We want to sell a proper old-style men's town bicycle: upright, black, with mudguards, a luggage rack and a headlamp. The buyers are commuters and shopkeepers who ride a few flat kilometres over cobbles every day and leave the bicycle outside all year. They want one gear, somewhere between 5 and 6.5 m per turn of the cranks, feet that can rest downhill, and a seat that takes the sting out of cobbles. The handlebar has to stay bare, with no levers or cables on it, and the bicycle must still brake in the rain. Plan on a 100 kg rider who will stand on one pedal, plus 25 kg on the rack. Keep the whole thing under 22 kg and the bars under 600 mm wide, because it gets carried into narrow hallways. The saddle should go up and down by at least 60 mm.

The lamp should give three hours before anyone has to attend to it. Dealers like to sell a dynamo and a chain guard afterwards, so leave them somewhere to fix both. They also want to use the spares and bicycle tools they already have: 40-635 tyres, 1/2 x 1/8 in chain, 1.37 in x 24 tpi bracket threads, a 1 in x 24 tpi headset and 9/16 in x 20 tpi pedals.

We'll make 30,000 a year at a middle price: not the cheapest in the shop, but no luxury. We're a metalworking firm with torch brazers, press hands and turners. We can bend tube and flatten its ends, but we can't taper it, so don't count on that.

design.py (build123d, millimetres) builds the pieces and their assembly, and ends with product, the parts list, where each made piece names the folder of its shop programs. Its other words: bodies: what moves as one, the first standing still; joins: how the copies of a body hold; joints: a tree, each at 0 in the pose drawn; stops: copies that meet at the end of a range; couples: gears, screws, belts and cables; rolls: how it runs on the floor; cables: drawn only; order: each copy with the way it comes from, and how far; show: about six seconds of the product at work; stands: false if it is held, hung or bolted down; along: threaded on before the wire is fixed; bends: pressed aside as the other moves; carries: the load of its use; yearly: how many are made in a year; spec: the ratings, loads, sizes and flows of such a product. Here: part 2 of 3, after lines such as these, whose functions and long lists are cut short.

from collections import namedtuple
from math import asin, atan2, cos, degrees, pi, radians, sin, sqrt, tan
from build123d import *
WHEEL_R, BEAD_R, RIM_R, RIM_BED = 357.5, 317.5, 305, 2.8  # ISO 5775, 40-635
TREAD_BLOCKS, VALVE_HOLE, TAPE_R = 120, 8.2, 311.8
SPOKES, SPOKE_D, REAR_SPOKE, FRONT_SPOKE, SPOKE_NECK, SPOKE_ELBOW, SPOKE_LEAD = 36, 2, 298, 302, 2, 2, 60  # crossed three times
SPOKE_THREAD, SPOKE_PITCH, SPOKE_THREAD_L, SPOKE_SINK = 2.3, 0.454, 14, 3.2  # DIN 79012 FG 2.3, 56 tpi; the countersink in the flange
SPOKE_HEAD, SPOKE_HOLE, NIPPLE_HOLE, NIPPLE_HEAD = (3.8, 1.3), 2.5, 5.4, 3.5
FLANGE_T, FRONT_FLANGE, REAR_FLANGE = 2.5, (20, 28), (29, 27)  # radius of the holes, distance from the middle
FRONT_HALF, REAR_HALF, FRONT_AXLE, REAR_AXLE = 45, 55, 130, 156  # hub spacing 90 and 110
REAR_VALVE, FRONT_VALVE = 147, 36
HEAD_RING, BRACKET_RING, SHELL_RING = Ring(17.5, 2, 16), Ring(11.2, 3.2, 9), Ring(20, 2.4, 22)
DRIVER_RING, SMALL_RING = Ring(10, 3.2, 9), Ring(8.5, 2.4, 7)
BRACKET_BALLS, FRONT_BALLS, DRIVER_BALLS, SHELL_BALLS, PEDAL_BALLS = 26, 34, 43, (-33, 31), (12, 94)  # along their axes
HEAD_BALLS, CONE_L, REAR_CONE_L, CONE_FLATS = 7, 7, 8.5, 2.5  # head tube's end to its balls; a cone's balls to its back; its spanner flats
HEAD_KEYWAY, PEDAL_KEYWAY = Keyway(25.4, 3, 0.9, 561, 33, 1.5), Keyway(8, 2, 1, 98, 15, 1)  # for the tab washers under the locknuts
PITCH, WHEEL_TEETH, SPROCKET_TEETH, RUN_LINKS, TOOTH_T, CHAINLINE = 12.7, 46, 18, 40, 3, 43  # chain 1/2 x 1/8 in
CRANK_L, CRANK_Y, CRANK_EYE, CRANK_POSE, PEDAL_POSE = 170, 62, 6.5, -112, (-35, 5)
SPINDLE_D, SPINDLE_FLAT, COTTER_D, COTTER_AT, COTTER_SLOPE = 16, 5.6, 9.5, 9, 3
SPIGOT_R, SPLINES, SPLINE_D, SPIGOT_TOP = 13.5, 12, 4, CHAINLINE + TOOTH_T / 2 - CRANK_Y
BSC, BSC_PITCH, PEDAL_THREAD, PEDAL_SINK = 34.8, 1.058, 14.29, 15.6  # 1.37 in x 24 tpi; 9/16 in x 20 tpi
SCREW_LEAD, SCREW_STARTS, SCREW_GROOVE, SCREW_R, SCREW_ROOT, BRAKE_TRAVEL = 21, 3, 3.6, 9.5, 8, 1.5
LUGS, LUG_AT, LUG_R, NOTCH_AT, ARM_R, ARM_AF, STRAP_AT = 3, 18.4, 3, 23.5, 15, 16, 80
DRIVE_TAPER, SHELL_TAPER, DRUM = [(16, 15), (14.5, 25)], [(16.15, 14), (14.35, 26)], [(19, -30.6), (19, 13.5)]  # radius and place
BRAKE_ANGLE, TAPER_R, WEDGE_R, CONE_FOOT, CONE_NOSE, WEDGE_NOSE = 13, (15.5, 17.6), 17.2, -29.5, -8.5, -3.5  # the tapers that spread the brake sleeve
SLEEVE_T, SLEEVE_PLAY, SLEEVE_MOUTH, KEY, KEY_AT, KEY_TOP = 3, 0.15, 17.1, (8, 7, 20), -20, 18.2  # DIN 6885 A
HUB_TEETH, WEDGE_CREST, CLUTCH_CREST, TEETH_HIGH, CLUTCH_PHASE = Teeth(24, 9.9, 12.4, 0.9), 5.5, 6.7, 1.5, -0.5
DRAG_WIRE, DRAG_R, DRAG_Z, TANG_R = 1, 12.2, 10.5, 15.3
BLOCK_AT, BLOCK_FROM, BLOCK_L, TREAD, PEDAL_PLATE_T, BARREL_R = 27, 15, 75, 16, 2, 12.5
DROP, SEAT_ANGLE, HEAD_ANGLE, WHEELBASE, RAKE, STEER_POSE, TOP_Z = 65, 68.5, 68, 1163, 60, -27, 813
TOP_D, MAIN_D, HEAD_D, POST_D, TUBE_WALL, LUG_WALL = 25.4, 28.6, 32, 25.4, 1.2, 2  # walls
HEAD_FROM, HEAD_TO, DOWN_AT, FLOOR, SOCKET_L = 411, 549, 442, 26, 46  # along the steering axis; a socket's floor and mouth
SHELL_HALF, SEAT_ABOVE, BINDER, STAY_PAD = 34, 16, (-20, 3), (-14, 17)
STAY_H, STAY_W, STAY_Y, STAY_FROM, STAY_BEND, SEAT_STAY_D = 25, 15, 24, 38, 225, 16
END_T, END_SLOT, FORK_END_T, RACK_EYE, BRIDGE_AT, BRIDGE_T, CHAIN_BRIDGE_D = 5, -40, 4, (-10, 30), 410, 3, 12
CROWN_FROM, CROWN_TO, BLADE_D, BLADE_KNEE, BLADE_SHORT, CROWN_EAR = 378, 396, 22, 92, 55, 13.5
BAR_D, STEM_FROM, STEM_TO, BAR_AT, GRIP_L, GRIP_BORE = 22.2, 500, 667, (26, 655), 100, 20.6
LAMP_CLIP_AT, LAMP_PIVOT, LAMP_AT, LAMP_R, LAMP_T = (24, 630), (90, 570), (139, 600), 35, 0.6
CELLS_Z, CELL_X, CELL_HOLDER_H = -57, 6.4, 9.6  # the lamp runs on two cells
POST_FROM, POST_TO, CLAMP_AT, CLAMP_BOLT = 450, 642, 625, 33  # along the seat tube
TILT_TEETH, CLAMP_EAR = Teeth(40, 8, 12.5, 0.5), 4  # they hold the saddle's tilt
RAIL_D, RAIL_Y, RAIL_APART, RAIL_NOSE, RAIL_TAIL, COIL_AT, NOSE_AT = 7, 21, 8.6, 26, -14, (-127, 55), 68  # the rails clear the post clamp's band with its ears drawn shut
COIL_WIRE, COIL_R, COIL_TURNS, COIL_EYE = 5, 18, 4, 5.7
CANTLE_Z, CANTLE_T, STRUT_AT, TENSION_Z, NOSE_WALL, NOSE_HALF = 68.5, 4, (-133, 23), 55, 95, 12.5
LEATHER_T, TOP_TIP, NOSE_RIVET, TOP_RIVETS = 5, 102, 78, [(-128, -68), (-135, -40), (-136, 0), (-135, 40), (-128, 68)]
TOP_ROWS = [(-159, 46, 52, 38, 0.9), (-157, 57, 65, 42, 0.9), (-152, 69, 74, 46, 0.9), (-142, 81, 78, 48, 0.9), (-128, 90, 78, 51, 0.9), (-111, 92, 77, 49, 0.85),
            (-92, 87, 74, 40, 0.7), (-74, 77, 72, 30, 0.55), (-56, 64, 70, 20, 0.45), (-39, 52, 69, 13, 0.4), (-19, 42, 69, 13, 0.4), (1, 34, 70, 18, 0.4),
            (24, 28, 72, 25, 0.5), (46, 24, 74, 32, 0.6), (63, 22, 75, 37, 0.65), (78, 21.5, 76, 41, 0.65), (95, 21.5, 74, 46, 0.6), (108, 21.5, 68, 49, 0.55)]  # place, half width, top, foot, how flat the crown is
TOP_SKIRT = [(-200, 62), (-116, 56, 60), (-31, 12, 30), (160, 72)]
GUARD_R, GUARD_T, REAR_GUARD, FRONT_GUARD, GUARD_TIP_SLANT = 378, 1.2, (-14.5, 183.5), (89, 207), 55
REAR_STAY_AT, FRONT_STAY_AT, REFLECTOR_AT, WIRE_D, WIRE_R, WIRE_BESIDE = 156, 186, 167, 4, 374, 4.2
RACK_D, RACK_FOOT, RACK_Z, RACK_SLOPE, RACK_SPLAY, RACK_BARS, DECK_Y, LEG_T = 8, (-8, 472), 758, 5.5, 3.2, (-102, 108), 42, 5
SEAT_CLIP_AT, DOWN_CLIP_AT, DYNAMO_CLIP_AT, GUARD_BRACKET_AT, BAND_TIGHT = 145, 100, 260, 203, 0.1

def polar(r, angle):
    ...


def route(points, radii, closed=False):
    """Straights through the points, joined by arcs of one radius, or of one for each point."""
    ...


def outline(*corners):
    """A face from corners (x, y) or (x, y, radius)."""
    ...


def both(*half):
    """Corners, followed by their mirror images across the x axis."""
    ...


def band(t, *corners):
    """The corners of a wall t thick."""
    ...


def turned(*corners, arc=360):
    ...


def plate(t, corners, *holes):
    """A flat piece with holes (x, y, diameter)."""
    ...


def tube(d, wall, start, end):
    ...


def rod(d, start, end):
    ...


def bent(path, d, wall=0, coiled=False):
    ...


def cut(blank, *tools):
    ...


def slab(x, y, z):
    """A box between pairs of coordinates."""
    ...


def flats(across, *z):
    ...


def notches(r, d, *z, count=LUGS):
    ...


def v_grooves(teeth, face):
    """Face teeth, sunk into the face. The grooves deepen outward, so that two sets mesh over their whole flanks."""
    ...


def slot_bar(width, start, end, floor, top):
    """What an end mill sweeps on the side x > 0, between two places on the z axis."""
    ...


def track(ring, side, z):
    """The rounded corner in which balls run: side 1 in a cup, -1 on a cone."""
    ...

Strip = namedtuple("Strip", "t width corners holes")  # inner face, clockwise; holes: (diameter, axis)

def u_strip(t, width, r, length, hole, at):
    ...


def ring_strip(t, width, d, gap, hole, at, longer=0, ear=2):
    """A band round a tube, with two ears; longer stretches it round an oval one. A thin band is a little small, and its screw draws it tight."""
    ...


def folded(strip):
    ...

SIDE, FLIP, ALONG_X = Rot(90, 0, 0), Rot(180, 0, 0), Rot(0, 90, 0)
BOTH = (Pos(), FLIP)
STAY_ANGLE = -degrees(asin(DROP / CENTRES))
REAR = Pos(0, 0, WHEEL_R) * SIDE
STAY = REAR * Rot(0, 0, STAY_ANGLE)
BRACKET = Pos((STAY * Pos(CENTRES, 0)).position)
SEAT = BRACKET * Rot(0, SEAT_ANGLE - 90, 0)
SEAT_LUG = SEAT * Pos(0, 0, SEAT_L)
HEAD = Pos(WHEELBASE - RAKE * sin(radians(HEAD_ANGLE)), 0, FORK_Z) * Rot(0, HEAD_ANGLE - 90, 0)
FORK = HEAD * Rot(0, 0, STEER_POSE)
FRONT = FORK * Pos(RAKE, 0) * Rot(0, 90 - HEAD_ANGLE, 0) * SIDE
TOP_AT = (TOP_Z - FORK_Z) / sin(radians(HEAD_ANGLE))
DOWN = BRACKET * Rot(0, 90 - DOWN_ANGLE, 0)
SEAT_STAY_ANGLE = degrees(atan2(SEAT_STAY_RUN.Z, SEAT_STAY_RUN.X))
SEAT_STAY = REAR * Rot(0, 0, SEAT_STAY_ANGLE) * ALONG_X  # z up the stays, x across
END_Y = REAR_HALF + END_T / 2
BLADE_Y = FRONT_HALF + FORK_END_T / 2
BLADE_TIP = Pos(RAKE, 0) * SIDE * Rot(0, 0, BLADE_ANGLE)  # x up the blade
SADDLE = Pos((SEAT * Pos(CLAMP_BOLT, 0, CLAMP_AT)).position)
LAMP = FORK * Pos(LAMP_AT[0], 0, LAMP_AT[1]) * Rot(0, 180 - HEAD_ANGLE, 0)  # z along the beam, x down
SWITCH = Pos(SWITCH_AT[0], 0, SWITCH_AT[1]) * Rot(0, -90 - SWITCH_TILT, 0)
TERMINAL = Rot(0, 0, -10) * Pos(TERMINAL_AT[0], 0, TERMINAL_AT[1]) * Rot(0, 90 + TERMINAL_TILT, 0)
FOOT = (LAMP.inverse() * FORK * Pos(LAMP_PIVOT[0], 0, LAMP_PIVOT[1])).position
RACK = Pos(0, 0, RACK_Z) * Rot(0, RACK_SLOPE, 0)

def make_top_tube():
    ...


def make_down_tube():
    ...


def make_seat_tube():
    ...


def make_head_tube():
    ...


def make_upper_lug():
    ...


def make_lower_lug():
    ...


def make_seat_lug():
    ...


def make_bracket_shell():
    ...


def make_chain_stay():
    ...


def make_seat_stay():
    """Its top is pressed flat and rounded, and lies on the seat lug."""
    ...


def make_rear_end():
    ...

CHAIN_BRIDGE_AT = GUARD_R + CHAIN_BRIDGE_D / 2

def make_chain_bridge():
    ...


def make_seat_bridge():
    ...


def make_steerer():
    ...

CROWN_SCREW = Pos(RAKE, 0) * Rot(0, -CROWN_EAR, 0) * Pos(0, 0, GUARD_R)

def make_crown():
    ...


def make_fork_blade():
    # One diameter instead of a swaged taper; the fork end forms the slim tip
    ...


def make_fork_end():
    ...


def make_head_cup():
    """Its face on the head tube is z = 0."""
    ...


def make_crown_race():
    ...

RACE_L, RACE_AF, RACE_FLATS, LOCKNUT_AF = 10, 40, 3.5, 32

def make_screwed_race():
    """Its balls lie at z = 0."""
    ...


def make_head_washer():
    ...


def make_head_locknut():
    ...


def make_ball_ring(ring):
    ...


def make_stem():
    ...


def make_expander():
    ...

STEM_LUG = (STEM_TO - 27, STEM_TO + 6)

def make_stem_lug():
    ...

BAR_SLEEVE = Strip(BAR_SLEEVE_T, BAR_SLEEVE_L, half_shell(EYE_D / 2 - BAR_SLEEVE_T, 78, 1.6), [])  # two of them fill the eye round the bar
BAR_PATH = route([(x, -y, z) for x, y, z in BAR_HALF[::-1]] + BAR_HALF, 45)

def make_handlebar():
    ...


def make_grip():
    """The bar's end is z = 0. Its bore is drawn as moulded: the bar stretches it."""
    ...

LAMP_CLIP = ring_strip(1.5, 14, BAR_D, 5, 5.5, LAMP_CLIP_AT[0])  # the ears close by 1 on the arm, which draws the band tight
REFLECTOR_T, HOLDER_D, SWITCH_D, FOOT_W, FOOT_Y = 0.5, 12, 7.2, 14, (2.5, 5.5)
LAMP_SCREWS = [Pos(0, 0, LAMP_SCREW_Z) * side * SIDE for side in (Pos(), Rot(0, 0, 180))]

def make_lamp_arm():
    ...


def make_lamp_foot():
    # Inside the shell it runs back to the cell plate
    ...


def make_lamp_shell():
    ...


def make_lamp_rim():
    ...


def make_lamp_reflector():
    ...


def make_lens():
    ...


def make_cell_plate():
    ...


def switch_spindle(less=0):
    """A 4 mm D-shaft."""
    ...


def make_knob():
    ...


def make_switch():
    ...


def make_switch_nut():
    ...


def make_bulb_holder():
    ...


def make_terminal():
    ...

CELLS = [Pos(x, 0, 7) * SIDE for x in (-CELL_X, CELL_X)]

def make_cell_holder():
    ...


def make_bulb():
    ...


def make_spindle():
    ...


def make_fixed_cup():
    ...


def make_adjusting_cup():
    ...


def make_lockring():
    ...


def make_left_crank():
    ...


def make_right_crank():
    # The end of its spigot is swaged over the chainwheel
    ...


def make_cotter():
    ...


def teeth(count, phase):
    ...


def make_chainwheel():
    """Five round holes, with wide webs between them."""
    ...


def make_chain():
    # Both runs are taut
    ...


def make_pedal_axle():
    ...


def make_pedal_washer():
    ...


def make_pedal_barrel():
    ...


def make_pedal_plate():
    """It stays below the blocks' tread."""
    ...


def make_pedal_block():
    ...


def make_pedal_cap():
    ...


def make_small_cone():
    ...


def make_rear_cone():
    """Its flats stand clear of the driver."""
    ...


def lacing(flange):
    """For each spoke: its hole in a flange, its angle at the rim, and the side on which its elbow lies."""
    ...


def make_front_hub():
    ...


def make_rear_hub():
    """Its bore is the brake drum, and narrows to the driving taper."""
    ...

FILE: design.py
def screw_grooves(inner, outer, start):
    """The grooves of the hub's steep right-hand screw; one is centred on z = start at +x."""
    grooves = []
    for z in (start - SCREW_LEAD, start, start + SCREW_LEAD):
        with BuildPart() as turn:
            with BuildSketch(Plane.XZ):
                with Locations(((inner + outer) / 2, z)):
                    Rectangle(outer - inner, SCREW_GROOVE)
            sweep(path=Edge.make_helix(SCREW_LEAD, SCREW_LEAD, inner, (0, 0, z)), is_frenet=True)
        grooves += [turn.part.rotate(Axis.Z, k * 360 / SCREW_STARTS) for k in range(SCREW_STARTS)]
    return grooves

SPROCKET_Z, DRIVER_END, SCREW_SPAN = CHAINLINE - TOOTH_T / 2, 48.5, (WEDGE_CREST - TEETH_HIGH + 0.3, 22)
SHIELD_R = SHELL_RING.r + SHELL_RING.track - 0.5


def driver_screw():
    return turned((5.3, SCREW_SPAN[0]), (SCREW_R, SCREW_SPAN[0]), (SCREW_R, SCREW_SPAN[1]), (5.3, SCREW_SPAN[1]))


def driver_head():
    outer, inner = SHELL_BALLS[1] + SHELL_RING.track, DRIVER_BALLS - DRIVER_RING.track
    return turned((5.3, SCREW_SPAN[1]), (7.9, SCREW_SPAN[1]), (7.9, 29.5), (SHELL_RING.r - SHELL_RING.track, 29.5), track(SHELL_RING, -1, outer), (SHIELD_R, outer), (SHIELD_R, SPROCKET_Z),
                  (BSC / 2, SPROCKET_Z), (BSC / 2, DRIVER_END), (DRIVER_RING.r + DRIVER_RING.track, DRIVER_END), track(DRIVER_RING, 1, inner), (5.3, inner))


def make_driver():
    with BuildPart() as driver:
        add(driver_screw())
        for groove in screw_grooves(SCREW_ROOT, SCREW_R + 0.5, 0):
            add(groove, mode=Mode.SUBTRACT)
        add(driver_head())
        add(notches(LUG_AT, 2 * LUG_R, SPROCKET_Z, DRIVER_END), mode=Mode.SUBTRACT)
    return driver.part


def clutch_blank():
    """Its taper drives the shell, and its teeth push the brake wedge; the drag spring grips the floor of the groove."""
    neck, core, floor = DRAG_R - DRAG_WIRE / 2 + 0.1, SCREW_ROOT + 0.1, CLUTCH_CREST + TEETH_HIGH
    inner, land, groove = HUB_TEETH.inner, HUB_TEETH.outer, (DRAG_Z - DRAG_WIRE / 2 - 0.1, DRAG_Z + DRAG_WIRE / 2 + 0.1)
    return turned((core, floor), (inner, floor), (inner, CLUTCH_CREST), (land, CLUTCH_CREST), (land, groove[0]), (neck, groove[0]), (neck, groove[1]), (land, groove[1]),
                  (land, 14), (16, 14), *DRIVE_TAPER, (core, 25))


def make_clutch():
    with BuildPart() as clutch:
        add(clutch_blank())
        for groove in screw_grooves(SCREW_ROOT - 0.5, SCREW_R + 0.1, SCREW_LEAD / SCREW_STARTS / 2):
            add(groove, mode=Mode.SUBTRACT)
        add(v_grooves(HUB_TEETH, down(CLUTCH_CREST) * Rot(0, 0, CLUTCH_PHASE)), mode=Mode.SUBTRACT)
    return clutch.part


def drag_path():
    """A tang in the brake wedge's notch, and 300 degrees round the clutch."""
    run = sqrt(TANG_R**2 - DRAG_R**2)
    tang = route([(DRAG_R, -run, -11), (DRAG_R, -run, 0), (DRAG_R, 0, 0)], 2.5)
    ring = Edge.make_three_point_arc(*(polar(DRAG_R, angle) for angle in (0, 150, 300)))
    return Wire([*tang.edges(), ring]).rotate(Axis.Z, 180 + degrees(atan2(run, DRAG_R)))


def make_drag_spring():
    """It keeps the clutch from turning with the screw, and doesn't push it either way."""
    return bent(drag_path(), DRAG_WIRE)


def up_taper(r):
    """How far from its narrow end a brake taper has this radius."""
    return (r - TAPER_R[0]) / tan(radians(BRAKE_ANGLE))


CONE_NECK = CONE_FOOT + up_taper(TAPER_R[1])
CONE_TAPER = [(TAPER_R[1], CONE_FOOT), (TAPER_R[0], CONE_NECK)]
SLEEVE_R, SLEEVE_SLIT = DRUM[0][0] - SLEEVE_PLAY, KEY[0] + 0.4
KEY_ENDS = KEY_AT - (KEY[2] - KEY[0]) / 2, KEY_AT + (KEY[2] - KEY[0]) / 2


def make_brake_wedge():
    """Its lug runs in the sleeve's slit, so that its teeth keep the clutch from turning while the screw pushes both."""
    recess, length = WEDGE_CREST - TEETH_HIGH, (WEDGE_NOSE, WEDGE_CREST)
    with BuildPart() as wedge:
        add(turned((5.25, WEDGE_NOSE), (TAPER_R[0], WEDGE_NOSE), (WEDGE_R, WEDGE_NOSE + up_taper(WEDGE_R)), (WEDGE_R, WEDGE_CREST),
                   (HUB_TEETH.inner, WEDGE_CREST), (HUB_TEETH.inner - 0.2, recess), (5.25, recess)))
        add(slab((14, KEY_TOP), (-KEY[0] / 2, KEY[0] / 2), length))
        add(slab((-20, 0.7 - TANG_R), (-0.75, 0.75), length), mode=Mode.SUBTRACT)
        add(v_grooves(HUB_TEETH, up(WEDGE_CREST)), mode=Mode.SUBTRACT)
    return wedge.part


def make_brake_sleeve():
    """Slit, so that the tapers spread it against the drum and it springs back. The drum drags the slit's face against the key."""
    bore = SLEEVE_R - SLEEVE_T
    left, right = ([(r, start + way * up_taper(r)) for r in (bore, SLEEVE_MOUTH)] for start, way in ((CONE_NECK, -1), (WEDGE_NOSE, 1)))
    body = turned(*left, (SLEEVE_R, left[1][1]), (SLEEVE_R, right[1][1]), *right[::-1])
    return cut(body, slab((0, 20), (-SLEEVE_SLIT / 2, SLEEVE_SLIT / 2), (-30, 15)))


def make_brake_key():
    return slot_bar(KEY[0], *KEY_ENDS, KEY_TOP - KEY[1], KEY_TOP)


def make_brake_cone():
    ring, lip = SHELL_RING, SHELL_BALLS[0] - SHELL_RING.track
    body = turned((5, -47.9), (ARM_R, -47.9), (ARM_R, -45), (17, -45), (SHIELD_R, -41), (SHIELD_R, lip), track(ring, -1, lip), *CONE_TAPER, (TAPER_R[0], CONE_NOSE),
                  (5.25, CONE_NOSE), (5.25, -36), (5, -36))
    return cut(body, *flats(ARM_AF, -48, -45), make_brake_key())


STRAP = u_strip(2, 14, STAY_W / 2, 29, 5.5, 21.6)
STRAP_SCREW = STRAP.holes[0][1].position.X - (STAY_H - STAY_W) / 2


def make_brake_arm():
    arm = plate(3, [(-23, 21, 17), (-23, -19, 17), (STRAP_AT + 9, -STRAP_SCREW - 8, 7), (STRAP_AT + 9, 7 - STRAP_SCREW, 7)], (STRAP_AT, -STRAP_SCREW, 5.5))
    return cut(arm, cut(rod(2 * ARM_R + 0.1, 0, 3), *flats(ARM_AF + 0.1, 0, 3)))


def make_strap_spacer():
    return tube(8, 1.2, -STAY_W / 2, STAY_W / 2)


def make_sprocket():
    return cut(plate(TOOTH_T, teeth(SPROCKET_TEETH, 0)), cut(rod(BSC + 0.1, 0, TOOTH_T), *notches(LUG_AT, 2 * LUG_R - 0.1, 0, TOOTH_T)))


def make_front_axle():
    return rod(8, -FRONT_AXLE / 2, FRONT_AXLE / 2)


def make_rear_axle():
    return rod(10, -REAR_AXLE / 2, REAR_AXLE / 2)


# Wheels

RIM_SECTION = both((RIM_R, 5.5, 4), (310, 12.5, 6), (316, 15.5, 4), (323.5, 15.5, 1), (323.5, 13.3, 1), (BEAD_R, 13.3), (BEAD_R, 10.8, 0.5), (311.5, 10.5, 3), (RIM_R + RIM_BED, 4.5, 2))
RIM_HOLES = [(0, VALVE_HOLE)] + [(angle, NIPPLE_HOLE) for _, angle, _ in lacing(REAR_FLANGE)]


def radial(angle, r=0):
    """A place on a wheel, z outward."""
    return Rot(0, 0, angle) * Pos(r, 0) * ALONG_X


def make_rim():
    # The hoop is closed by a flash butt weld, which is dressed flush and not drawn
    return cut(turned(*RIM_SECTION), *(radial(angle, RIM_R) * rod(d, -2, 4) for angle, d in RIM_HOLES))


def spoke_path(length):
    return route([(0, 0, -SPOKE_HEAD[1]), (0, 0, SPOKE_NECK + SPOKE_ELBOW), (length, 0, SPOKE_NECK + SPOKE_ELBOW)], SPOKE_ELBOW)


def make_spoke(length):
    """Its elbow lies on the flange; rolling raises the thread above the wire."""
    rolled = up(SPOKE_NECK + SPOKE_ELBOW) * ALONG_X * rod(SPOKE_THREAD, length - SPOKE_THREAD_L, length)
    return bent(spoke_path(length), SPOKE_D) + rod(SPOKE_HEAD[0], -SPOKE_HEAD[1], 0) + rolled


def make_nipple():
    with BuildPart() as nipple:
        Sphere(NIPPLE_HEAD, arc_size2=10, align=None)
        add(rod(3.9, -13, 0))
        add(rod(SPOKE_THREAD, -13, 1), mode=Mode.SUBTRACT)
    return nipple.part


def laced(flange):
    """The places of each spoke and its nipple."""
    head = FLANGE_T / 2 + 0.15
    for hole, angle, side in lacing(flange):
        seat = Vector(polar(RIM_R + RIM_BED + sqrt(NIPPLE_HEAD**2 - NIPPLE_HOLE**2 / 4), angle))
        run = (seat - hole).normalized()
        out = (Vector(0, 0, side) - run * (side * run.Z)).normalized()
        lean = asin((SPOKE_NECK + SPOKE_ELBOW - head) / (seat - hole).length)
        x, z = run * cos(lean) - out * sin(lean), run * sin(lean) + out * cos(lean)
        yield Plane(hole - z * head, x, z).location, Plane(seat, z, x).location


def casing(crown, *side):
    """A tyre's or tube's outline: up the side, over the crown and down again."""
    with BuildSketch() as section:
        with BuildLine():
            Polyline(both(*side[::-1]))
            ThreePointArc(side[-1], (crown, 0), (side[-1][0], -side[-1][1]))
        make_face()
    return section.sketch


def make_tyre():
    with BuildPart() as tyre:
        with BuildSketch(Plane.XZ):
            add(casing(WHEEL_R, (BEAD_R, 13.3), (324, 13.3)))
            add(casing(WHEEL_R - 3.5, (BEAD_R - 1, 10.8), (325, 10.8)), mode=Mode.SUBTRACT)
            with Locations((WHEEL_R, -3), (WHEEL_R, 3), (WHEEL_R - 1.5, -8), (WHEEL_R - 1.5, 8)):
                Rectangle(3, 1.2, mode=Mode.SUBTRACT)
        revolve(axis=Axis.Z)
    notch = SIDE * Pos(0, 0, -1.2) * plate(2.4, [(355, 9.3), (347, 15.3), (347, 20), (357, 12)])
    return tyre.part - [Rot(0, 0, (k + 0.5) * 360 / TREAD_BLOCKS) * side * notch for k in range(TREAD_BLOCKS) for side in BOTH]


def make_rim_tape():
    return cut(tube(2 * TAPE_R, 0.8, -7, 7), radial(0, TAPE_R) * rod(VALVE_HOLE, -2, 1))  # over the nipples


def make_inner_tube():
    with BuildPart() as inner:
        with BuildSketch(Plane.XZ):
            add(casing(WHEEL_R - 3.6, (TAPE_R, 6), (314, 9.5), (325, 10.7)))
            offset(amount=-1, mode=Mode.SUBTRACT)
        revolve(axis=Axis.Z)
    return inner.part


def make_valve():
    return turned((0, 268), (2.2, 268, 1), (2.2, 277), (4, 278), (4, 286), (3.5, 286), (3.5, 302), (3.9, 302), (3.9, TAPE_R), (0, TAPE_R))


# Mudguards

GUARD_SECTION = band(GUARD_T, *both((361, -27), (GUARD_R, -22, 19)))
GUARD_TIP = Pos(*polar(GUARD_R - GUARD_T, FRONT_GUARD[0])) * Rot(0, 0, -GUARD_TIP_SLANT)
CROWN_ANGLE = 180 - HEAD_ANGLE + CROWN_EAR
REAR_GUARD_HOLES = [(STAY_ANGLE, 5.5), (SEAT_STAY_ANGLE, 5.5), (REAR_STAY_AT, 4.5), (REFLECTOR_AT, 4)]
FRONT_GUARD_HOLES = [(CROWN_ANGLE, 5.5), (FRONT_STAY_AT, 4.5)]
STAY_CLIP = u_strip(0.8, 10, WIRE_D / 2 - BAND_TIGHT, 10, 4.2, WIRE_BESIDE)


def mudguard(span, holes):
    return cut(turned(*GUARD_SECTION, arc=span[1] - span[0]).rotate(Axis.Z, span[0]), *(radial(angle, GUARD_R) * rod(d, -3, 1) for angle, d in holes))

def make_rear_mudguard():
    return mudguard(REAR_GUARD, REAR_GUARD_HOLES)


def make_front_mudguard():
    """A slanted cut through the arch rounds its tip."""
    return cut(mudguard(FRONT_GUARD, FRONT_GUARD_HOLES), GUARD_TIP * slab((0, 30), (-50, 20), (-30, 30)))

def stay_path(face, axle):
    """One wire from an eye on the axle, round the inside of the mudguard, to the other eye."""
    z, eye = face + WIRE_D / 2, axle / 2 + WIRE_D / 2 + 0.2
    half = [(WIRE_R, WIRE_BESIDE, 18), (335, WIRE_BESIDE, 30.5), (30, eye, z), (-eye, eye, z), (-eye, -eye, z), (8, -eye, z)]
    radii = [10, 20, 20, eye, eye, 0]
    return route([(x, y, -h) for x, y, h in half[::-1]] + half, radii[::-1] + radii)


FRONT_STAY_PATH, REAR_STAY_PATH = stay_path(FRONT_HALF + FORK_END_T, 8), stay_path(REAR_HALF + END_T, 10)


def make_front_stay():
    return bent(FRONT_STAY_PATH, WIRE_D)


def make_rear_stay():
    return bent(REAR_STAY_PATH, WIRE_D)


def make_guard_spacer():
    return tube(10, 2, GUARD_R, BRIDGE_AT)


REFLEX_D, REFLEX_T, REFLEX_Z = 30, 3, 16


def make_rear_reflector():
    """The pale housing."""
    seat, top = REFLEX_D / 2 + 0.2, REFLEX_Z + REFLEX_T
    return turned((0, REFLEX_Z), (seat, REFLEX_Z), (seat + 0.1, top), (17.3, top, 1), (19.2, 11, 25), (20, 1.5), (20, 0), (18.2, 0), (17.3, 10.5, 10), (16, REFLEX_Z - 2),
                  (3.8, REFLEX_Z - 2), (3.5, 0), (1.45, 0), (1.25, REFLEX_Z - 2), (0, REFLEX_Z - 2))


# Rack

def on_rack(x, y=0, z=0):
    return (RACK * Pos(x, y, z)).position


def rack_side_path():
    """Flat, from its foot; it leans outward."""
    tops = [(p.X - RACK_FOOT[0], 0, (p.Z - RACK_FOOT[1]) / cos(radians(RACK_SPLAY))) for p in (on_rack(-150), on_rack(142))]
    return route([(-4.2, 0, 0), *tops, (4.2, 0, 0)], 20)


def deck_path():
    tongue = [(SEAT_STAY * Pos(0, y, BRIDGE_AT + 2 * BRIDGE_T + RACK_D / 2)).position for y in (-10, 45)]
    half = [on_rack(-132, DECK_Y), on_rack(128, DECK_Y), tongue[1] + Vector(0, 10), tongue[0] + Vector(0, 10)]
    return route([(p.X, -p.Y, p.Z) for p in half[::-1]] + half, 20)


RACK_SIDE_PATH, DECK_PATH, LEG_Y = rack_side_path(), deck_path(), REAR_HALF + END_T
RACK_HALF = 91


def make_rack_side():
    return bent(RACK_SIDE_PATH, RACK_D)


def make_rack_deck():
    return bent(DECK_PATH, RACK_D)


def make_rack_bar():
    return rod(RACK_D, -RACK_HALF, RACK_HALF)


def make_rack_leg():
    (x, y), (top, high) = RACK_EYE, (RACK_FOOT[0], RACK_FOOT[1] - WHEEL_R)
    return plate(LEG_T, [(x - 9, y - 9, 8), (x + 9, y - 9, 8), (top + 5, high - 12, 20), (top + 14, high + 14, 3), (top - 14, high + 14, 3), (top - 5, high - 12, 20)], (x, y, 6.4))


def make_rack_tongue():
    return plate(BRIDGE_T, both((16, 12, 3), (-16, 12, 3)), (0, 0, 5.5))


# Clips for a chain guard and a dynamo

TUBE_CLIP, BLADE_CLIP = ring_strip(0.8, 12, MAIN_D, 2, 4.2, 25), ring_strip(0.8, 12, BLADE_D, 2, 4.2, 20)
STAY_BAND = ring_strip(0.8, 14, STAY_W, 2, 5.5, 18, STAY_H - STAY_W)


def make_dynamo_eye():
    return plate(2, [(-4.5, -5, 3), (6, -5, 3), (14, 22, 6), (-3, 22, 6)], (0, 0, 4.2), (5, 15, 6.5))


def make_guard_bracket():
    return plate(2, [(-7, -7, 3), (7, -7, 3), (7, 52, 3), (13, 56, 3), (13, 70, 4), (-16, 68, 4), (-22, 80, 4), (-35, 78, 5), (-35, 52, 4), (-7, 54, 3)], (0, 0, 5.5), (-27, 64, 5.5))


# Saddle

def make_seat_post():
    return tube(POST_D, 2, POST_FROM, POST_TO)


POST_CLAMP = ring_strip(2, 28, POST_D, 2 * (CLAMP_EAR - 2), 8.2, CLAMP_BOLT, ear=6)  # the bolt draws its ears together, and the band tight
RAIL_JAW = Strip(2, 26, both((5, -RAIL_APART - 3.65), (0, -RAIL_APART - 3.65, 2)), [(8.2, Axis.X)])
RAIL_SEAT, RAIL_RIB = RAIL_Y - RAIL_D / 2, 2 * RAIL_APART - RAIL_D - 0.1
STRUT_Z, BLOCK_HALF = RAIL_NOSE + 2 * RAIL_D, 8
COIL_Z, COIL_TOP = RAIL_TAIL + 1.5 * RAIL_D + COIL_WIRE / 2, CANTLE_Z - 3 - COIL_WIRE / 2  # a washer lies between coil and plate
COIL_PITCH = (COIL_TOP - COIL_Z) / COIL_TURNS
NOSE_PIECE = Strip(3, 16, both((NOSE_WALL - NOSE_RIVET + 10, -NOSE_HALF), (0, -NOSE_HALF, 3)), [(8.4, Axis.X), (5.1, Axis((NOSE_WALL - NOSE_RIVET, 0, 0), (0, 1, 0)))])


def rail_path(lift, clamp, front, back):
    """A hairpin round the nose bolt, with a hook for each coil's bolt."""
    eye, (x, y), nose, tail = RAIL_D + 0.2, COIL_AT, RAIL_NOSE + lift, RAIL_TAIL + lift
    half = [(NOSE_AT + eye, eye, nose), (front[0], eye, nose), (front[1], RAIL_Y, clamp), (-37, RAIL_Y, clamp), (back, y - eye, tail),
            (x - eye, y - eye, tail), (x - eye, y + eye, tail), (x + 12, y + eye, tail)]
    radii = [eye, 15, 15, 15, 15, eye, eye, 0]
    return route([(a, -b, c) for a, b, c in half[::-1]] + half, radii[::-1] + radii)


def strut_path():
    """A hairpin that holds nose and cantle apart; it dips under the leather, and hooks round each stud from the front."""
    eye, (x, y), tail = RAIL_D + 0.2, STRUT_AT, CANTLE_Z - RAIL_D / 2
    half = [(NOSE_AT + eye, eye, STRUT_Z), (-70, eye, STRUT_Z), (-110, eye, tail), (x + eye, eye, tail), (x + eye, y + eye, tail), (x - eye, y + eye, tail), (x - eye, y - 10, tail)]
    radii = [eye, 15, 15, eye, eye, eye, 0]
    return route([(a, -b, c) for a, b, c in half[::-1]] + half, radii[::-1] + radii)


LOWER_RAIL_PATH, UPPER_RAIL_PATH, STRUT_PATH = rail_path(0, -RAIL_APART, (58, 20), -104), rail_path(RAIL_D, RAIL_APART, (53, 19), -108), strut_path()


def make_post_clamp():
    level = Pos(CLAMP_BOLT, 0) * Rot(0, 90 - SEAT_ANGLE, 0) * SIDE
    return cut(folded(POST_CLAMP), *(groove for side in BOTH for groove in v_grooves(TILT_TEETH, level * side * up(CLAMP_EAR) * Rot(0, 0, 180 / TILT_TEETH.count))))


def rail_spacer_blank():
    _, inner, outer, mesh = TILT_TEETH
    crest = CLAMP_EAR - mesh
    return turned((4.2, crest + 1), (inner, crest + 1), (inner, crest), (outer, crest), (outer, RAIL_SEAT + 5), (4.2, RAIL_SEAT + 5))


def make_rail_spacer():
    # Its teeth mesh with the post clamp's, and its rib lies between the rails
    return cut(rail_spacer_blank(), *v_grooves(TILT_TEETH, down(CLAMP_EAR - TILT_TEETH.mesh)), *flats(RAIL_RIB, RAIL_SEAT, RAIL_SEAT + 5))


def make_post_plug():
    return rod(POST_D, 0, 3) + rod(POST_D - 3.92, -12, 0)


def make_lower_rail():
    return bent(LOWER_RAIL_PATH, RAIL_D)


def make_upper_rail():
    return bent(UPPER_RAIL_PATH, RAIL_D)


def make_saddle_strut():
    return bent(STRUT_PATH, RAIL_D)


COIL_SWEEP = (COIL_R + COIL_EYE) / 2
COIL_END = route([(COIL_EYE, -COIL_WIRE), (COIL_EYE, COIL_EYE), (-COIL_EYE, COIL_EYE), (-COIL_EYE, -COIL_SWEEP), (COIL_R, -COIL_SWEEP), (COIL_R, 0)],
                 [0, COIL_EYE, COIL_EYE, COIL_SWEEP, COIL_SWEEP, 0])


def make_saddle_coil():
    """Each end curls in to an eye for its bolt."""
    height = COIL_PITCH * COIL_TURNS
    turns = [Edge.make_helix(COIL_PITCH, COIL_PITCH, COIL_R, (0, 0, k * COIL_PITCH)) for k in range(COIL_TURNS)]
    return bent(Wire([*COIL_END.edges(), *turns, *(Pos(0, 0, height) * FLIP * COIL_END).edges()]), COIL_WIRE, coiled=True)


CANTLE_STUDS = [(x, side * y) for x, y in (COIL_AT, STRUT_AT) for side in (-1, 1)]


def make_cantle_plate():
    # A crescent under the leather's back edge
    edge = both((-123, 25, 60), (-116, 50, 40), (-116, 77, 10), (-133, 77, 10), (-144, 54, 40), (-146, 20, 100))
    return plate(CANTLE_T, edge, *((*at, 4.1) for at in TOP_RIVETS), *((*at, 6) for at in CANTLE_STUDS))


NOSE_BLOCK_L, NOSE_LIP, NOSE_FLOOR = (10, 15), RAIL_D * 1.5 + 0.2, TENSION_Z - STRUT_Z - RAIL_D / 2  # behind and before the nose bolt
NOSE_TAP = Pos(NOSE_FLOOR, 0) * ALONG_X


def nose_block_blank():
    """z runs back along the tension bolt, and x down. Its lip bears on the strut's bend."""
    back, front = NOSE_BLOCK_L
    with BuildPart() as block:
        for low, end in ((NOSE_FLOOR, back), (NOSE_FLOOR + RAIL_D - 1, -NOSE_LIP)):
            with BuildSketch(Plane.XY.offset(-front)):
                add(outline(*both((low, BLOCK_HALF, 1), (-7, BLOCK_HALF, 5))))
                Circle(4.2, mode=Mode.SUBTRACT)
            extrude(amount=end + front, dir=(0, 0, 1))
    return block.part


def make_nose_block():
    return cut(nose_block_blank(), NOSE_TAP * rod(6, -NOSE_FLOOR, 0))


NOSE_RIVETS = [Pos(NOSE_RIVET, 0, TENSION_Z) * side * SIDE for side in BOTH]


def hide():
    """The leather as it is blocked, with its nose uncut; the inner side of its edge is skived round."""
    arches = []
    for x, half, top, foot, flat in TOP_ROWS:
        side = [(x, half + 0.3, foot), (x, half, top), *[(x, flat * half, top)] * 3]
        arches.append(Wire([Edge.make_bezier(*side, (x, 0, top), *((a, -b, c) for a, b, c in side[::-1]))]))
    with BuildPart() as leather:
        add(Solid.thicken(Shell.make_loft(arches).face(), -LEATHER_T))
        add(Pos(0, 150) * SIDE * plate(300, [*TOP_SKIRT, (160, 0), (-200, 0)]), mode=Mode.SUBTRACT)
        fillet([edge for edge in leather.faces().sort_by(SortBy.AREA)[-2].edges() if edge.center().X < TOP_TIP], LEATHER_T - 0.5)
    return leather.part


def make_saddle_top():
    """Leather, stretched between the cantle plate and the nose piece."""
    return cut(hide(), slab((TOP_TIP, 150), (-50, 50), (0, 100)), *(Pos(at) * rod(4.1, CANTLE_Z, 100) for at in TOP_RIVETS), *(at * rod(5.1, 5, 30) for at in NOSE_RIVETS))


# Standard parts

HEXAGONS = {3: (5.5, 2, 2.4), 4: (7, 2.8, 3.2), 5: (8, 3.5, 4.7), 6: (10, 4, 5.2), 8: (13, 5.3, 6.8), 10: (16, 6.4, 8.4)}  # across flats, bolt's head, nut
PAN_HEADS = {3: (5.6, 2.4), 3.5: (6.6, 2.9), 4: (8, 3.1), 5: (9.5, 3.7)}
WASHERS = {6: (6.4, 12, 1.6), 8: (8.4, 16, 1.6), 10: (10.5, 20, 2)}
THICK_WASHERS, LOCK_NUTS = {6: (6.4, 17, 3), 8: (8.4, 21, 4)}, {4: 5, 5: 6.2, 6: 7, 8: 9.2}


def hexagon(d, height):
    with BuildPart() as prism:
        with BuildSketch():
            RegularPolygon(HEXAGONS[d][0] / 2, 6, major_radius=False)
        extrude(amount=height)
    return prism.part


def bolt(d, length):
    return hexagon(d, HEXAGONS[d][1]) + rod(d, -length, 0)


def nut(d, thin=False):
    return hexagon(d, d / 2 if thin else HEXAGONS[d][2]) - rod(d, 0, 10)


def cone_locknut():
    return hexagon(10, REAR_HALF - DRIVER_BALLS - REAR_CONE_L) - rod(10, 0, 10)


def lock_nut(d):
    across, _, high = HEXAGONS[d]
    return nut(d) + turned((d / 2, high), (0.47 * across, high), (0.4 * across, LOCK_NUTS[d]), (d / 2, LOCK_NUTS[d]))


def screw(d, length):
    across, high = PAN_HEADS[d]
    return turned((0, -length), (d / 2, -length), (d / 2, 0), (across / 2, 0), (across / 2, high, high / 2), (0, high))


def washer(d, sizes=WASHERS):
    bore, outside, t = sizes[d]
    return tube(outside, (outside - bore) / 2, 0, t)


def rivet(d, grip):
    r, head, high = d / 2, 0.875 * d, 0.6 * d
    return turned((0, high), (0.75 * d, high, r), (head, 0), (r, 0), (r, -grip), (head, -grip), (0.75 * d, -grip - high, r), (0, -grip - high))


def up(z):
    return Pos(0, 0, z)


def down(z):
    return Pos(0, 0, z) * FLIP


def copies(piece, places):
    return [place * piece for place in places]


BAR_SLEEVES = [SIDE * Rot(0, 0, turn) for turn in (90, -90)]
CRANKS = [BRACKET * SIDE * Rot(0, 0, CRANK_POSE) * turn * up(CRANK_Y) for turn in (Pos(), Rot(0, 180, 0))]
PEDAL_AXLES = [at * Pos(CRANK_L, 0, CRANK_EYE) for at in CRANKS]
PEDALS = [Pos(at.position) * SIDE * Rot(0, 0, tilt) * side for at, tilt, side in zip(PEDAL_AXLES, PEDAL_POSE, BOTH)]
WHEELS = [REAR * Rot(0, 0, REAR_VALVE), FRONT * Rot(0, 0, FRONT_VALVE)]
BAR = FORK * Pos(BAR_AT[0], 0, BAR_AT[1])
GRIPS = [BAR * Plane(BAR_PATH @ t, z_dir=BAR_PATH % t * (1 - 2 * t)).location for t in (0, 1)]

if __name__ == "__main__":
    spokes = [(wheel * spoke, wheel * nipple) for wheel, flange in zip(WHEELS, (REAR_FLANGE, FRONT_FLANGE)) for spoke, nipple in laced(flange)]
    across = (Pos(), Rot(0, 0, 180))
    bracket, front_sides, rear_sides = BRACKET * SIDE, [FRONT * s for s in BOTH], [STAY * s for s in BOTH]
    cotters = [at * Pos(-COTTER_AT, 0) * SIDE for at in CRANKS]
    blocks = [at * Pos(x, 0) for at in PEDALS for x in (-BLOCK_AT, BLOCK_AT)]
    small_rings = [at * up(FRONT_BALLS) for at in front_sides] + [at * up(PEDAL_BALLS[1]) for at in PEDAL_AXLES]
    head_ends = [HEAD * down(HEAD_FROM), HEAD * up(HEAD_TO)]
    binder = SEAT_LUG * Pos(BINDER[0], 0, BINDER[1]) * SIDE
    strap_screw = STAY * Pos(STRAP_AT, -STRAP_SCREW, -END_Y) * down(-9.5)
    stay_band = STAY * Pos(GUARD_BRACKET_AT, (STAY_H - STAY_W) / 2, END_Y)
    stay_ends = [REAR * Rot(0, 0, REAR_STAY_AT), FRONT * Rot(0, 0, FRONT_STAY_AT)]
    tube_clips = [SEAT * up(SEAT_CLIP_AT) * Rot(0, 180, 0), DOWN * up(DOWN_CLIP_AT)]
    blade_clip = FORK * Pos(0, BLADE_Y, DYNAMO_CLIP_AT)
    clip_screws = [at * Pos(25, 0) * SIDE for at in tube_clips] + [blade_clip * Pos(20, 0) * SIDE]
    lamp_bolts = [FORK * Pos(x, 0, z) * SIDE for x, z in (LAMP_CLIP_AT, LAMP_PIVOT)]
    studs = [SADDLE * Pos(at) for at in CANTLE_STUDS]
    coils = studs[:2]
    eyes = [at * end for end in (up(COIL_Z + COIL_WIRE / 2), down(COIL_TOP - COIL_WIRE / 2)) for at in coils] + [at * down(CANTLE_Z - RAIL_D) for at in studs[2:]]
    under_nose, rails_low = SADDLE * Pos(NOSE_AT, 0) * down(RAIL_NOSE - RAIL_D / 2), RAIL_TAIL - RAIL_D / 2
    tension = SADDLE * up(TENSION_Z) * ALONG_X
    lock_rings = [at * up(FRONT_BALLS + CONE_L) for at in front_sides] + [at * up(PEDAL_BALLS[1] + CONE_L + PEDAL_KEYWAY.washer_t) for at in PEDAL_AXLES]
    guard_in, jaws = GUARD_R - GUARD_T - 0.05, RAIL_Y + RAIL_D / 2 + RAIL_JAW.t
    assembly = Compound(children=[
        bracket * make_bracket_shell(),  # Bracket shell-1
        SEAT * make_seat_tube(),  # Seat tube-1
        DOWN * make_down_tube(),  # Down tube-1
        Pos(SEAT_LUG.position) * ALONG_X * make_top_tube(),  # Top tube-1
        HEAD * make_head_tube(),  # Head tube-1
        HEAD * up(TOP_AT) * make_upper_lug(),  # Upper lug-1
        HEAD * up(DOWN_AT) * make_lower_lug(),  # Lower lug-1
        SEAT_LUG * make_seat_lug(),  # Seat lug-1
        *copies(make_chain_stay(), [STAY * ALONG_X * s for s in across[::-1]]),  # Chain stay
        *copies(make_seat_stay(), [SEAT_STAY * s for s in across[::-1]]),  # Seat stay
        *copies(make_rear_end(), [REAR * up(REAR_HALF), REAR * up(-LEG_Y)]),  # Rear end
        STAY * Pos(CHAIN_BRIDGE_AT, 0) * make_chain_bridge(),  # Chain bridge-1
        SEAT_STAY * up(BRIDGE_AT) * make_seat_bridge(),  # Seat bridge-1
        FORK * make_steerer(),  # Steerer-1
        FORK * make_crown(),  # Crown-1
        *copies(make_fork_blade(), [FORK * Pos(0, y) for y in (-BLADE_Y, BLADE_Y)]),  # Fork blade
        *copies(make_fork_end(), [FORK * BLADE_TIP * s * up(FRONT_HALF) for s in BOTH]),  # Fork end
        *copies(make_head_cup(), head_ends),  # Head cup
        *copies(make_ball_ring(HEAD_RING), [at * up(HEAD_BALLS) for at in head_ends]),  # Head balls
        FORK * up(CROWN_TO) * make_crown_race(),  # Crown race-1
        FORK * up(HEAD_TO + HEAD_BALLS) * make_screwed_race(),  # Screwed race-1

        FORK * up(HEAD_TO + HEAD_BALLS + RACE_L) * make_head_washer(),  # Head washer-1
        FORK * up(HEAD_TO + HEAD_BALLS + RACE_L + HEAD_KEYWAY.washer_t) * make_head_locknut(),  # Head locknut-1
        FORK * make_stem(),  # Stem-1
        FORK * make_stem_lug(),  # Stem lug-1
        FORK * down(STEM_FROM) * make_expander(),  # Expander-1

        FORK * up(STEM_LUG[1]) * bolt(8, 180),  # Draw bolt-1
        BAR * make_handlebar(),  # Handlebar-1
        *copies(folded(BAR_SLEEVE), [BAR * at for at in BAR_SLEEVES]),  # Bar sleeve
        *copies(make_grip(), GRIPS),  # Grip
        FORK * up(LAMP_CLIP_AT[1]) * folded(LAMP_CLIP),  # Lamp clip-1
        FORK * SIDE * up(-2.5) * make_lamp_arm(),  # Lamp arm-1
        *copies(bolt(5, 16), [lamp_bolts[0] * up(4), lamp_bolts[1] * up(1.5)]),  # Lamp bolt
        *copies(lock_nut(5), [lamp_bolts[0] * down(-4), lamp_bolts[1] * down(-FOOT_Y[1])]),  # Lamp nut
        LAMP * Pos(FOOT.X, FOOT_Y[1], FOOT.Z) * SIDE * make_lamp_foot(),  # Lamp foot-1
        LAMP * make_lamp_shell(),  # Lamp shell-1
        LAMP * make_lamp_rim(),  # Lamp rim-1
        LAMP * make_lamp_reflector(),  # Lamp reflector-1
        LAMP * make_lens(),  # Lens-1
        *copies(screw(3, 6), [LAMP * at * up(37.15) for at in LAMP_SCREWS]),  # Rim screw
        *copies(nut(3), [LAMP * at * down(LAMP_R - LAMP_T - 0.13) for at in LAMP_SCREWS]),  # Rim nut
        LAMP * TERMINAL * make_terminal(),  # Terminal-1
        LAMP * make_bulb_holder(),  # Bulb holder-1
        LAMP * make_bulb(),  # Bulb-1
        LAMP * make_cell_plate(),  # Cell plate-1
        LAMP * up(CELLS_Z) * make_cell_holder(),  # Cell holder-1
        *copies(rod(11.8, -15, 15), [LAMP * up(CELLS_Z) * at for at in CELLS]),  # Cell
        LAMP * SWITCH * make_switch(),  # Switch-1
        LAMP * SWITCH * switch_spindle(),  # Switch spindle-1
        LAMP * SWITCH * make_switch_nut(),  # Switch nut-1
        LAMP * SWITCH * make_knob(),  # Knob-1
        bracket * Rot(0, 0, CRANK_POSE + COTTER_SLOPE) * make_spindle(),  # Spindle-1
        bracket * make_fixed_cup(),  # Fixed cup-1
        bracket * FLIP * make_adjusting_cup(),  # Adjusting cup-1
        *copies(make_ball_ring(BRACKET_RING), [bracket * s * up(BRACKET_BALLS) for s in BOTH]),  # Bracket balls
        *copies(make_lockring(), [bracket * down(-SHELL_HALF), STAY * up(SPROCKET_Z + TOOTH_T)]),  # Lockring
        CRANKS[0] * make_right_crank(),  # Right crank-1
        CRANKS[1] * make_left_crank(),  # Left crank-1
        CRANKS[0] * up(SPIGOT_TOP - TOOTH_T) * make_chainwheel(),  # Chainwheel-1
        *copies(make_cotter(), [cotters[0], cotters[1] * FLIP]),  # Cotter
        *copies(washer(6), [cotters[0] * down(-17.05), cotters[1] * up(17.05)]),  # Cotter washer
        *copies(lock_nut(6), [cotters[0] * down(-18.65), cotters[1] * up(18.65)]),  # Cotter nut
        STAY * up(CHAINLINE) * make_chain(),  # Chain-1
        PEDAL_AXLES[0] * make_pedal_axle(),  # Right pedal axle-1
        PEDAL_AXLES[1] * make_pedal_axle(),  # Left pedal axle-1
        *copies(make_pedal_barrel(), PEDALS),  # Pedal barrel
        *copies(make_pedal_plate(), [at * up(z) for at in PEDALS for z in (BLOCK_FROM - PEDAL_PLATE_T, BLOCK_FROM + BLOCK_L)]),  # Pedal plate
        *copies(make_pedal_block(), [at * up(BLOCK_FROM) for at in blocks]),  # Pedal block
        *copies(bolt(8, 90), [at * down(BLOCK_FROM - PEDAL_PLATE_T) for at in blocks]),  # Block bolt
        *copies(lock_nut(8), [at * up(BLOCK_FROM + BLOCK_L + PEDAL_PLATE_T) for at in blocks]),  # Block nut
        *copies(make_pedal_cap(), PEDALS),  # Pedal cap
        *copies(make_ball_ring(SMALL_RING), small_rings + [at * up(PEDAL_BALLS[0]) for at in PEDAL_AXLES]),  # Small balls
        *copies(make_small_cone(), small_rings),  # Small cone
        *copies(make_pedal_washer(), [at * up(CONE_L) for at in small_rings[2:]]),  # Pedal washer
        *copies(nut(8, thin=True), lock_rings),  # Small locknut
        FRONT * make_front_axle(),  # Front axle-1
        WHEELS[1] * make_front_hub(),  # Front hub-1
        *copies(washer(8), [at * up(FRONT_HALF + FORK_END_T + WIRE_D) for at in front_sides]),  # Front washer
        *copies(nut(8), [at * up(FRONT_HALF + FORK_END_T + WIRE_D + 1.6) for at in front_sides]),  # Front nut
        STAY * make_rear_axle(),  # Rear axle-1
        WHEELS[0] * make_rear_hub(),  # Rear hub-1
        STAY * make_brake_cone(),  # Brake cone-1
        STAY * make_brake_key(),  # Brake key-1
        STAY * make_brake_sleeve(),  # Brake sleeve-1
        STAY * make_brake_wedge(),  # Brake wedge-1
        STAY * up(DRAG_Z) * make_drag_spring(),  # Drag spring-1
        STAY * make_clutch(),  # Clutch-1
        STAY * make_driver(),  # Driver-1
        STAY * up(SPROCKET_Z) * make_sprocket(),  # Sprocket-1
        *copies(make_ball_ring(SHELL_RING), [STAY * up(z) for z in SHELL_BALLS]),  # Hub balls
        STAY * up(DRIVER_BALLS) * make_ball_ring(DRIVER_RING),  # Driver balls-1
        STAY * up(DRIVER_BALLS) * make_rear_cone(),  # Rear cone-1
        STAY * up(-48) * make_brake_arm(),  # Brake arm-1
        STAY * up(DRIVER_BALLS + REAR_CONE_L) * cone_locknut(),  # Cone locknut-1
        STAY * down(5 - REAR_HALF) * nut(10, thin=True),  # Rear locknut-1
        *copies(washer(10), [at * up(LEG_Y + WIRE_D) for at in rear_sides] + [STAY * down(-48)]),  # Rear washer
        *copies(nut(10), [at * up(LEG_Y + WIRE_D + 2) for at in rear_sides]),  # Rear nut
        STAY * Pos(STRAP_AT, (STAY_H - STAY_W) / 2, -END_Y) * Rot(0, 0, -90) * SIDE * folded(STRAP),  # Strap-1
        strap_screw * down(-9.5) * make_strap_spacer(),  # Strap spacer-1
        strap_screw * bolt(5, 30),  # Strap bolt-1
        stay_band * Rot(0, 0, 90) * SIDE * folded(STAY_BAND),  # Stay band-1
        stay_band * Pos(0, 18, -1) * make_guard_bracket(),  # Guard bracket-1
        stay_band * Pos(0, 18, 1.8) * screw(5, 12),  # Band screw-1
        *copies(lock_nut(5), [strap_screw * down(-22), stay_band * Pos(0, 18) * down(-1.8)]),  # Strap nut
        *copies(make_rim(), WHEELS),  # Rim
        *copies(make_spoke(REAR_SPOKE), [at for at, _ in spokes[:SPOKES]]),  # Spoke
        *copies(make_spoke(FRONT_SPOKE), [at for at, _ in spokes[SPOKES:]]),  # Front spoke
        *copies(make_nipple(), [at for _, at in spokes]),  # Nipple
        *copies(make_tyre(), WHEELS),  # Tyre
        *copies(make_rim_tape(), WHEELS),  # Rim tape
        *copies(make_inner_tube(), WHEELS),  # Inner tube
        *copies(make_valve(), [at * ALONG_X for at in WHEELS]),  # Valve
        REAR * make_rear_mudguard(),  # Rear mudguard-1
        FRONT * make_front_mudguard(),  # Front mudguard-1
        stay_ends[0] * make_rear_stay(),  # Rear stay-1
        stay_ends[1] * make_front_stay(),  # Front stay-1
        *copies(folded(STAY_CLIP), [at * Pos(WIRE_R, WIRE_BESIDE) * Rot(0, 0, -90) for at in stay_ends]),  # Stay clip
        *copies(screw(4, 12), [at * radial(0, GUARD_R) for at in stay_ends]),  # Stay screw
        *copies(lock_nut(4), [at * radial(0, WIRE_R - 2.7) * FLIP for at in stay_ends]),  # Stay nut
        REAR * radial(STAY_ANGLE, guard_in) * FLIP * screw(5, 20),  # Chain bridge screw-1
        REAR * radial(SEAT_STAY_ANGLE, guard_in) * FLIP * screw(5, 50),  # Seat bridge screw-1
        FRONT * radial(CROWN_ANGLE, guard_in) * FLIP * screw(5, 12),  # Crown screw-1
        *copies(lock_nut(5), [REAR * radial(STAY_ANGLE, GUARD_R + CHAIN_BRIDGE_D), SEAT_STAY * up(BRIDGE_AT + 2 * BRIDGE_T), FORK * CROWN_SCREW * up(4)]),  # Guard nut
        SEAT_STAY * make_guard_spacer(),  # Guard spacer-1
        REAR * radial(REFLECTOR_AT, GUARD_R) * make_rear_reflector(),  # Rear reflector-1
        REAR * radial(REFLECTOR_AT, GUARD_R + REFLEX_Z) * rod(REFLEX_D, 0, REFLEX_T),  # Reflector disc-1
        REAR * radial(REFLECTOR_AT, guard_in) * FLIP * screw(3.5, 13),  # Reflector screw-1
        *copies(make_rack_side(), [Pos(RACK_FOOT[0], s * (LEG_Y + LEG_T + RACK_D / 2), RACK_FOOT[1]) * Rot(-s * RACK_SPLAY, 0, 0) for s in (-1, 1)]),  # Rack side
        *copies(make_rack_bar(), [RACK * Pos(x, 0, -RACK_D) * SIDE for x in RACK_BARS]),  # Rack bar
        Pos() * make_rack_deck(),  # Rack deck-1
        *copies(make_rack_leg(), [REAR * up(LEG_Y), REAR * up(-LEG_Y - LEG_T)]),  # Rack leg
        SEAT_STAY * up(BRIDGE_AT + BRIDGE_T) * make_rack_tongue(),  # Rack tongue-1
        *copies(bolt(6, 20), [REAR * Pos(*RACK_EYE) * s * down(REAR_HALF) for s in BOTH]),  # Rack bolt
        *copies(lock_nut(6), [REAR * Pos(*RACK_EYE) * s * up(LEG_Y + LEG_T) for s in BOTH]),  # Rack nut
        *copies(folded(TUBE_CLIP), tube_clips),  # Tube clip
        blade_clip * folded(BLADE_CLIP),  # Blade clip-1
        clip_screws[2] * up(-1) * make_dynamo_eye(),  # Dynamo eye-1
        *copies(screw(4, 10), [at * up(1.8) for at in clip_screws]),  # Clip screw
        *copies(lock_nut(4), [at * down(-1.8) for at in clip_screws]),  # Clip nut
        SEAT * make_seat_post(),  # Seat post-1
        SEAT * up(POST_TO) * make_post_plug(),  # Post plug-1
        binder * up(11) * bolt(8, 30),  # Binder bolt-1
        binder * down(-11) * nut(8),  # Binder nut-1
        SEAT * up(CLAMP_AT) * make_post_clamp(),  # Post clamp-1
        *copies(folded(RAIL_JAW), [SADDLE * SIDE * s * up(RAIL_Y + RAIL_D / 2) * ALONG_X for s in BOTH]),  # Rail jaw
        *copies(make_rail_spacer(), [SADDLE * SIDE * s for s in BOTH]),  # Rail spacer
        *copies(washer(8, THICK_WASHERS), [SADDLE * SIDE * s * up(jaws) for s in BOTH]),  # Clamp washer
        SADDLE * SIDE * up(jaws + 4) * bolt(8, 70),  # Clamp bolt-1
        SADDLE * SIDE * down(-jaws - 4) * nut(8),  # Clamp nut-1
        SADDLE * make_lower_rail(),  # Lower rail-1
        SADDLE * make_upper_rail(),  # Upper rail-1
        SADDLE * make_saddle_strut(),  # Saddle strut-1
        *copies(make_saddle_coil(), [at * up(COIL_Z) * Rot(0, 0, 180) for at in coils]),  # Saddle coil
        SADDLE * up(CANTLE_Z) * make_cantle_plate(),  # Cantle plate-1
        SADDLE * Pos(NOSE_WALL, 0, TENSION_Z) * Rot(0, 0, 180) * folded(NOSE_PIECE),  # Nose piece-1
        tension * down(NOSE_AT) * make_nose_block(),  # Nose block-1
        tension * up(NOSE_WALL + NOSE_PIECE.t) * bolt(8, 35),  # Tension bolt-1
        tension * down(NOSE_WALL) * nut(8, thin=True),  # Nose nut-1
        tension * up(NOSE_AT + NOSE_BLOCK_L[1]) * nut(8),  # Tension nut-1
        SADDLE * make_saddle_top(),  # Saddle top-1
        *copies(rivet(4, CANTLE_T + LEATHER_T), [SADDLE * Pos(*at, CANTLE_Z + CANTLE_T + LEATHER_T) for at in TOP_RIVETS]),  # Cantle rivet
        *copies(rivet(5, NOSE_PIECE.t + LEATHER_T), [SADDLE * at * up(NOSE_HALF + NOSE_PIECE.t + LEATHER_T) for at in NOSE_RIVETS]),  # Nose rivet
        *copies(rod(6, 0, 25), [at * down(CANTLE_Z + CANTLE_T) for at in studs]),  # Cantle stud

        *copies(bolt(6, 35), [at * down(rails_low - 3) for at in coils]),  # Rail bolt
        under_nose * up(3) * bolt(6, 30),  # Nose bolt-1
        *copies(washer(6, THICK_WASHERS), eyes + [at * down(z) for z in (rails_low, CANTLE_Z) for at in coils] + [under_nose]),  # Saddle washer
        *copies(lock_nut(6), [at * up(3) for at in eyes]),  # Saddle nut
    ])


# The product

STEEL, TUBING, STRIP, CAST = "mild steel S235", "structural steel S355", "steel DC01", "cast steel"
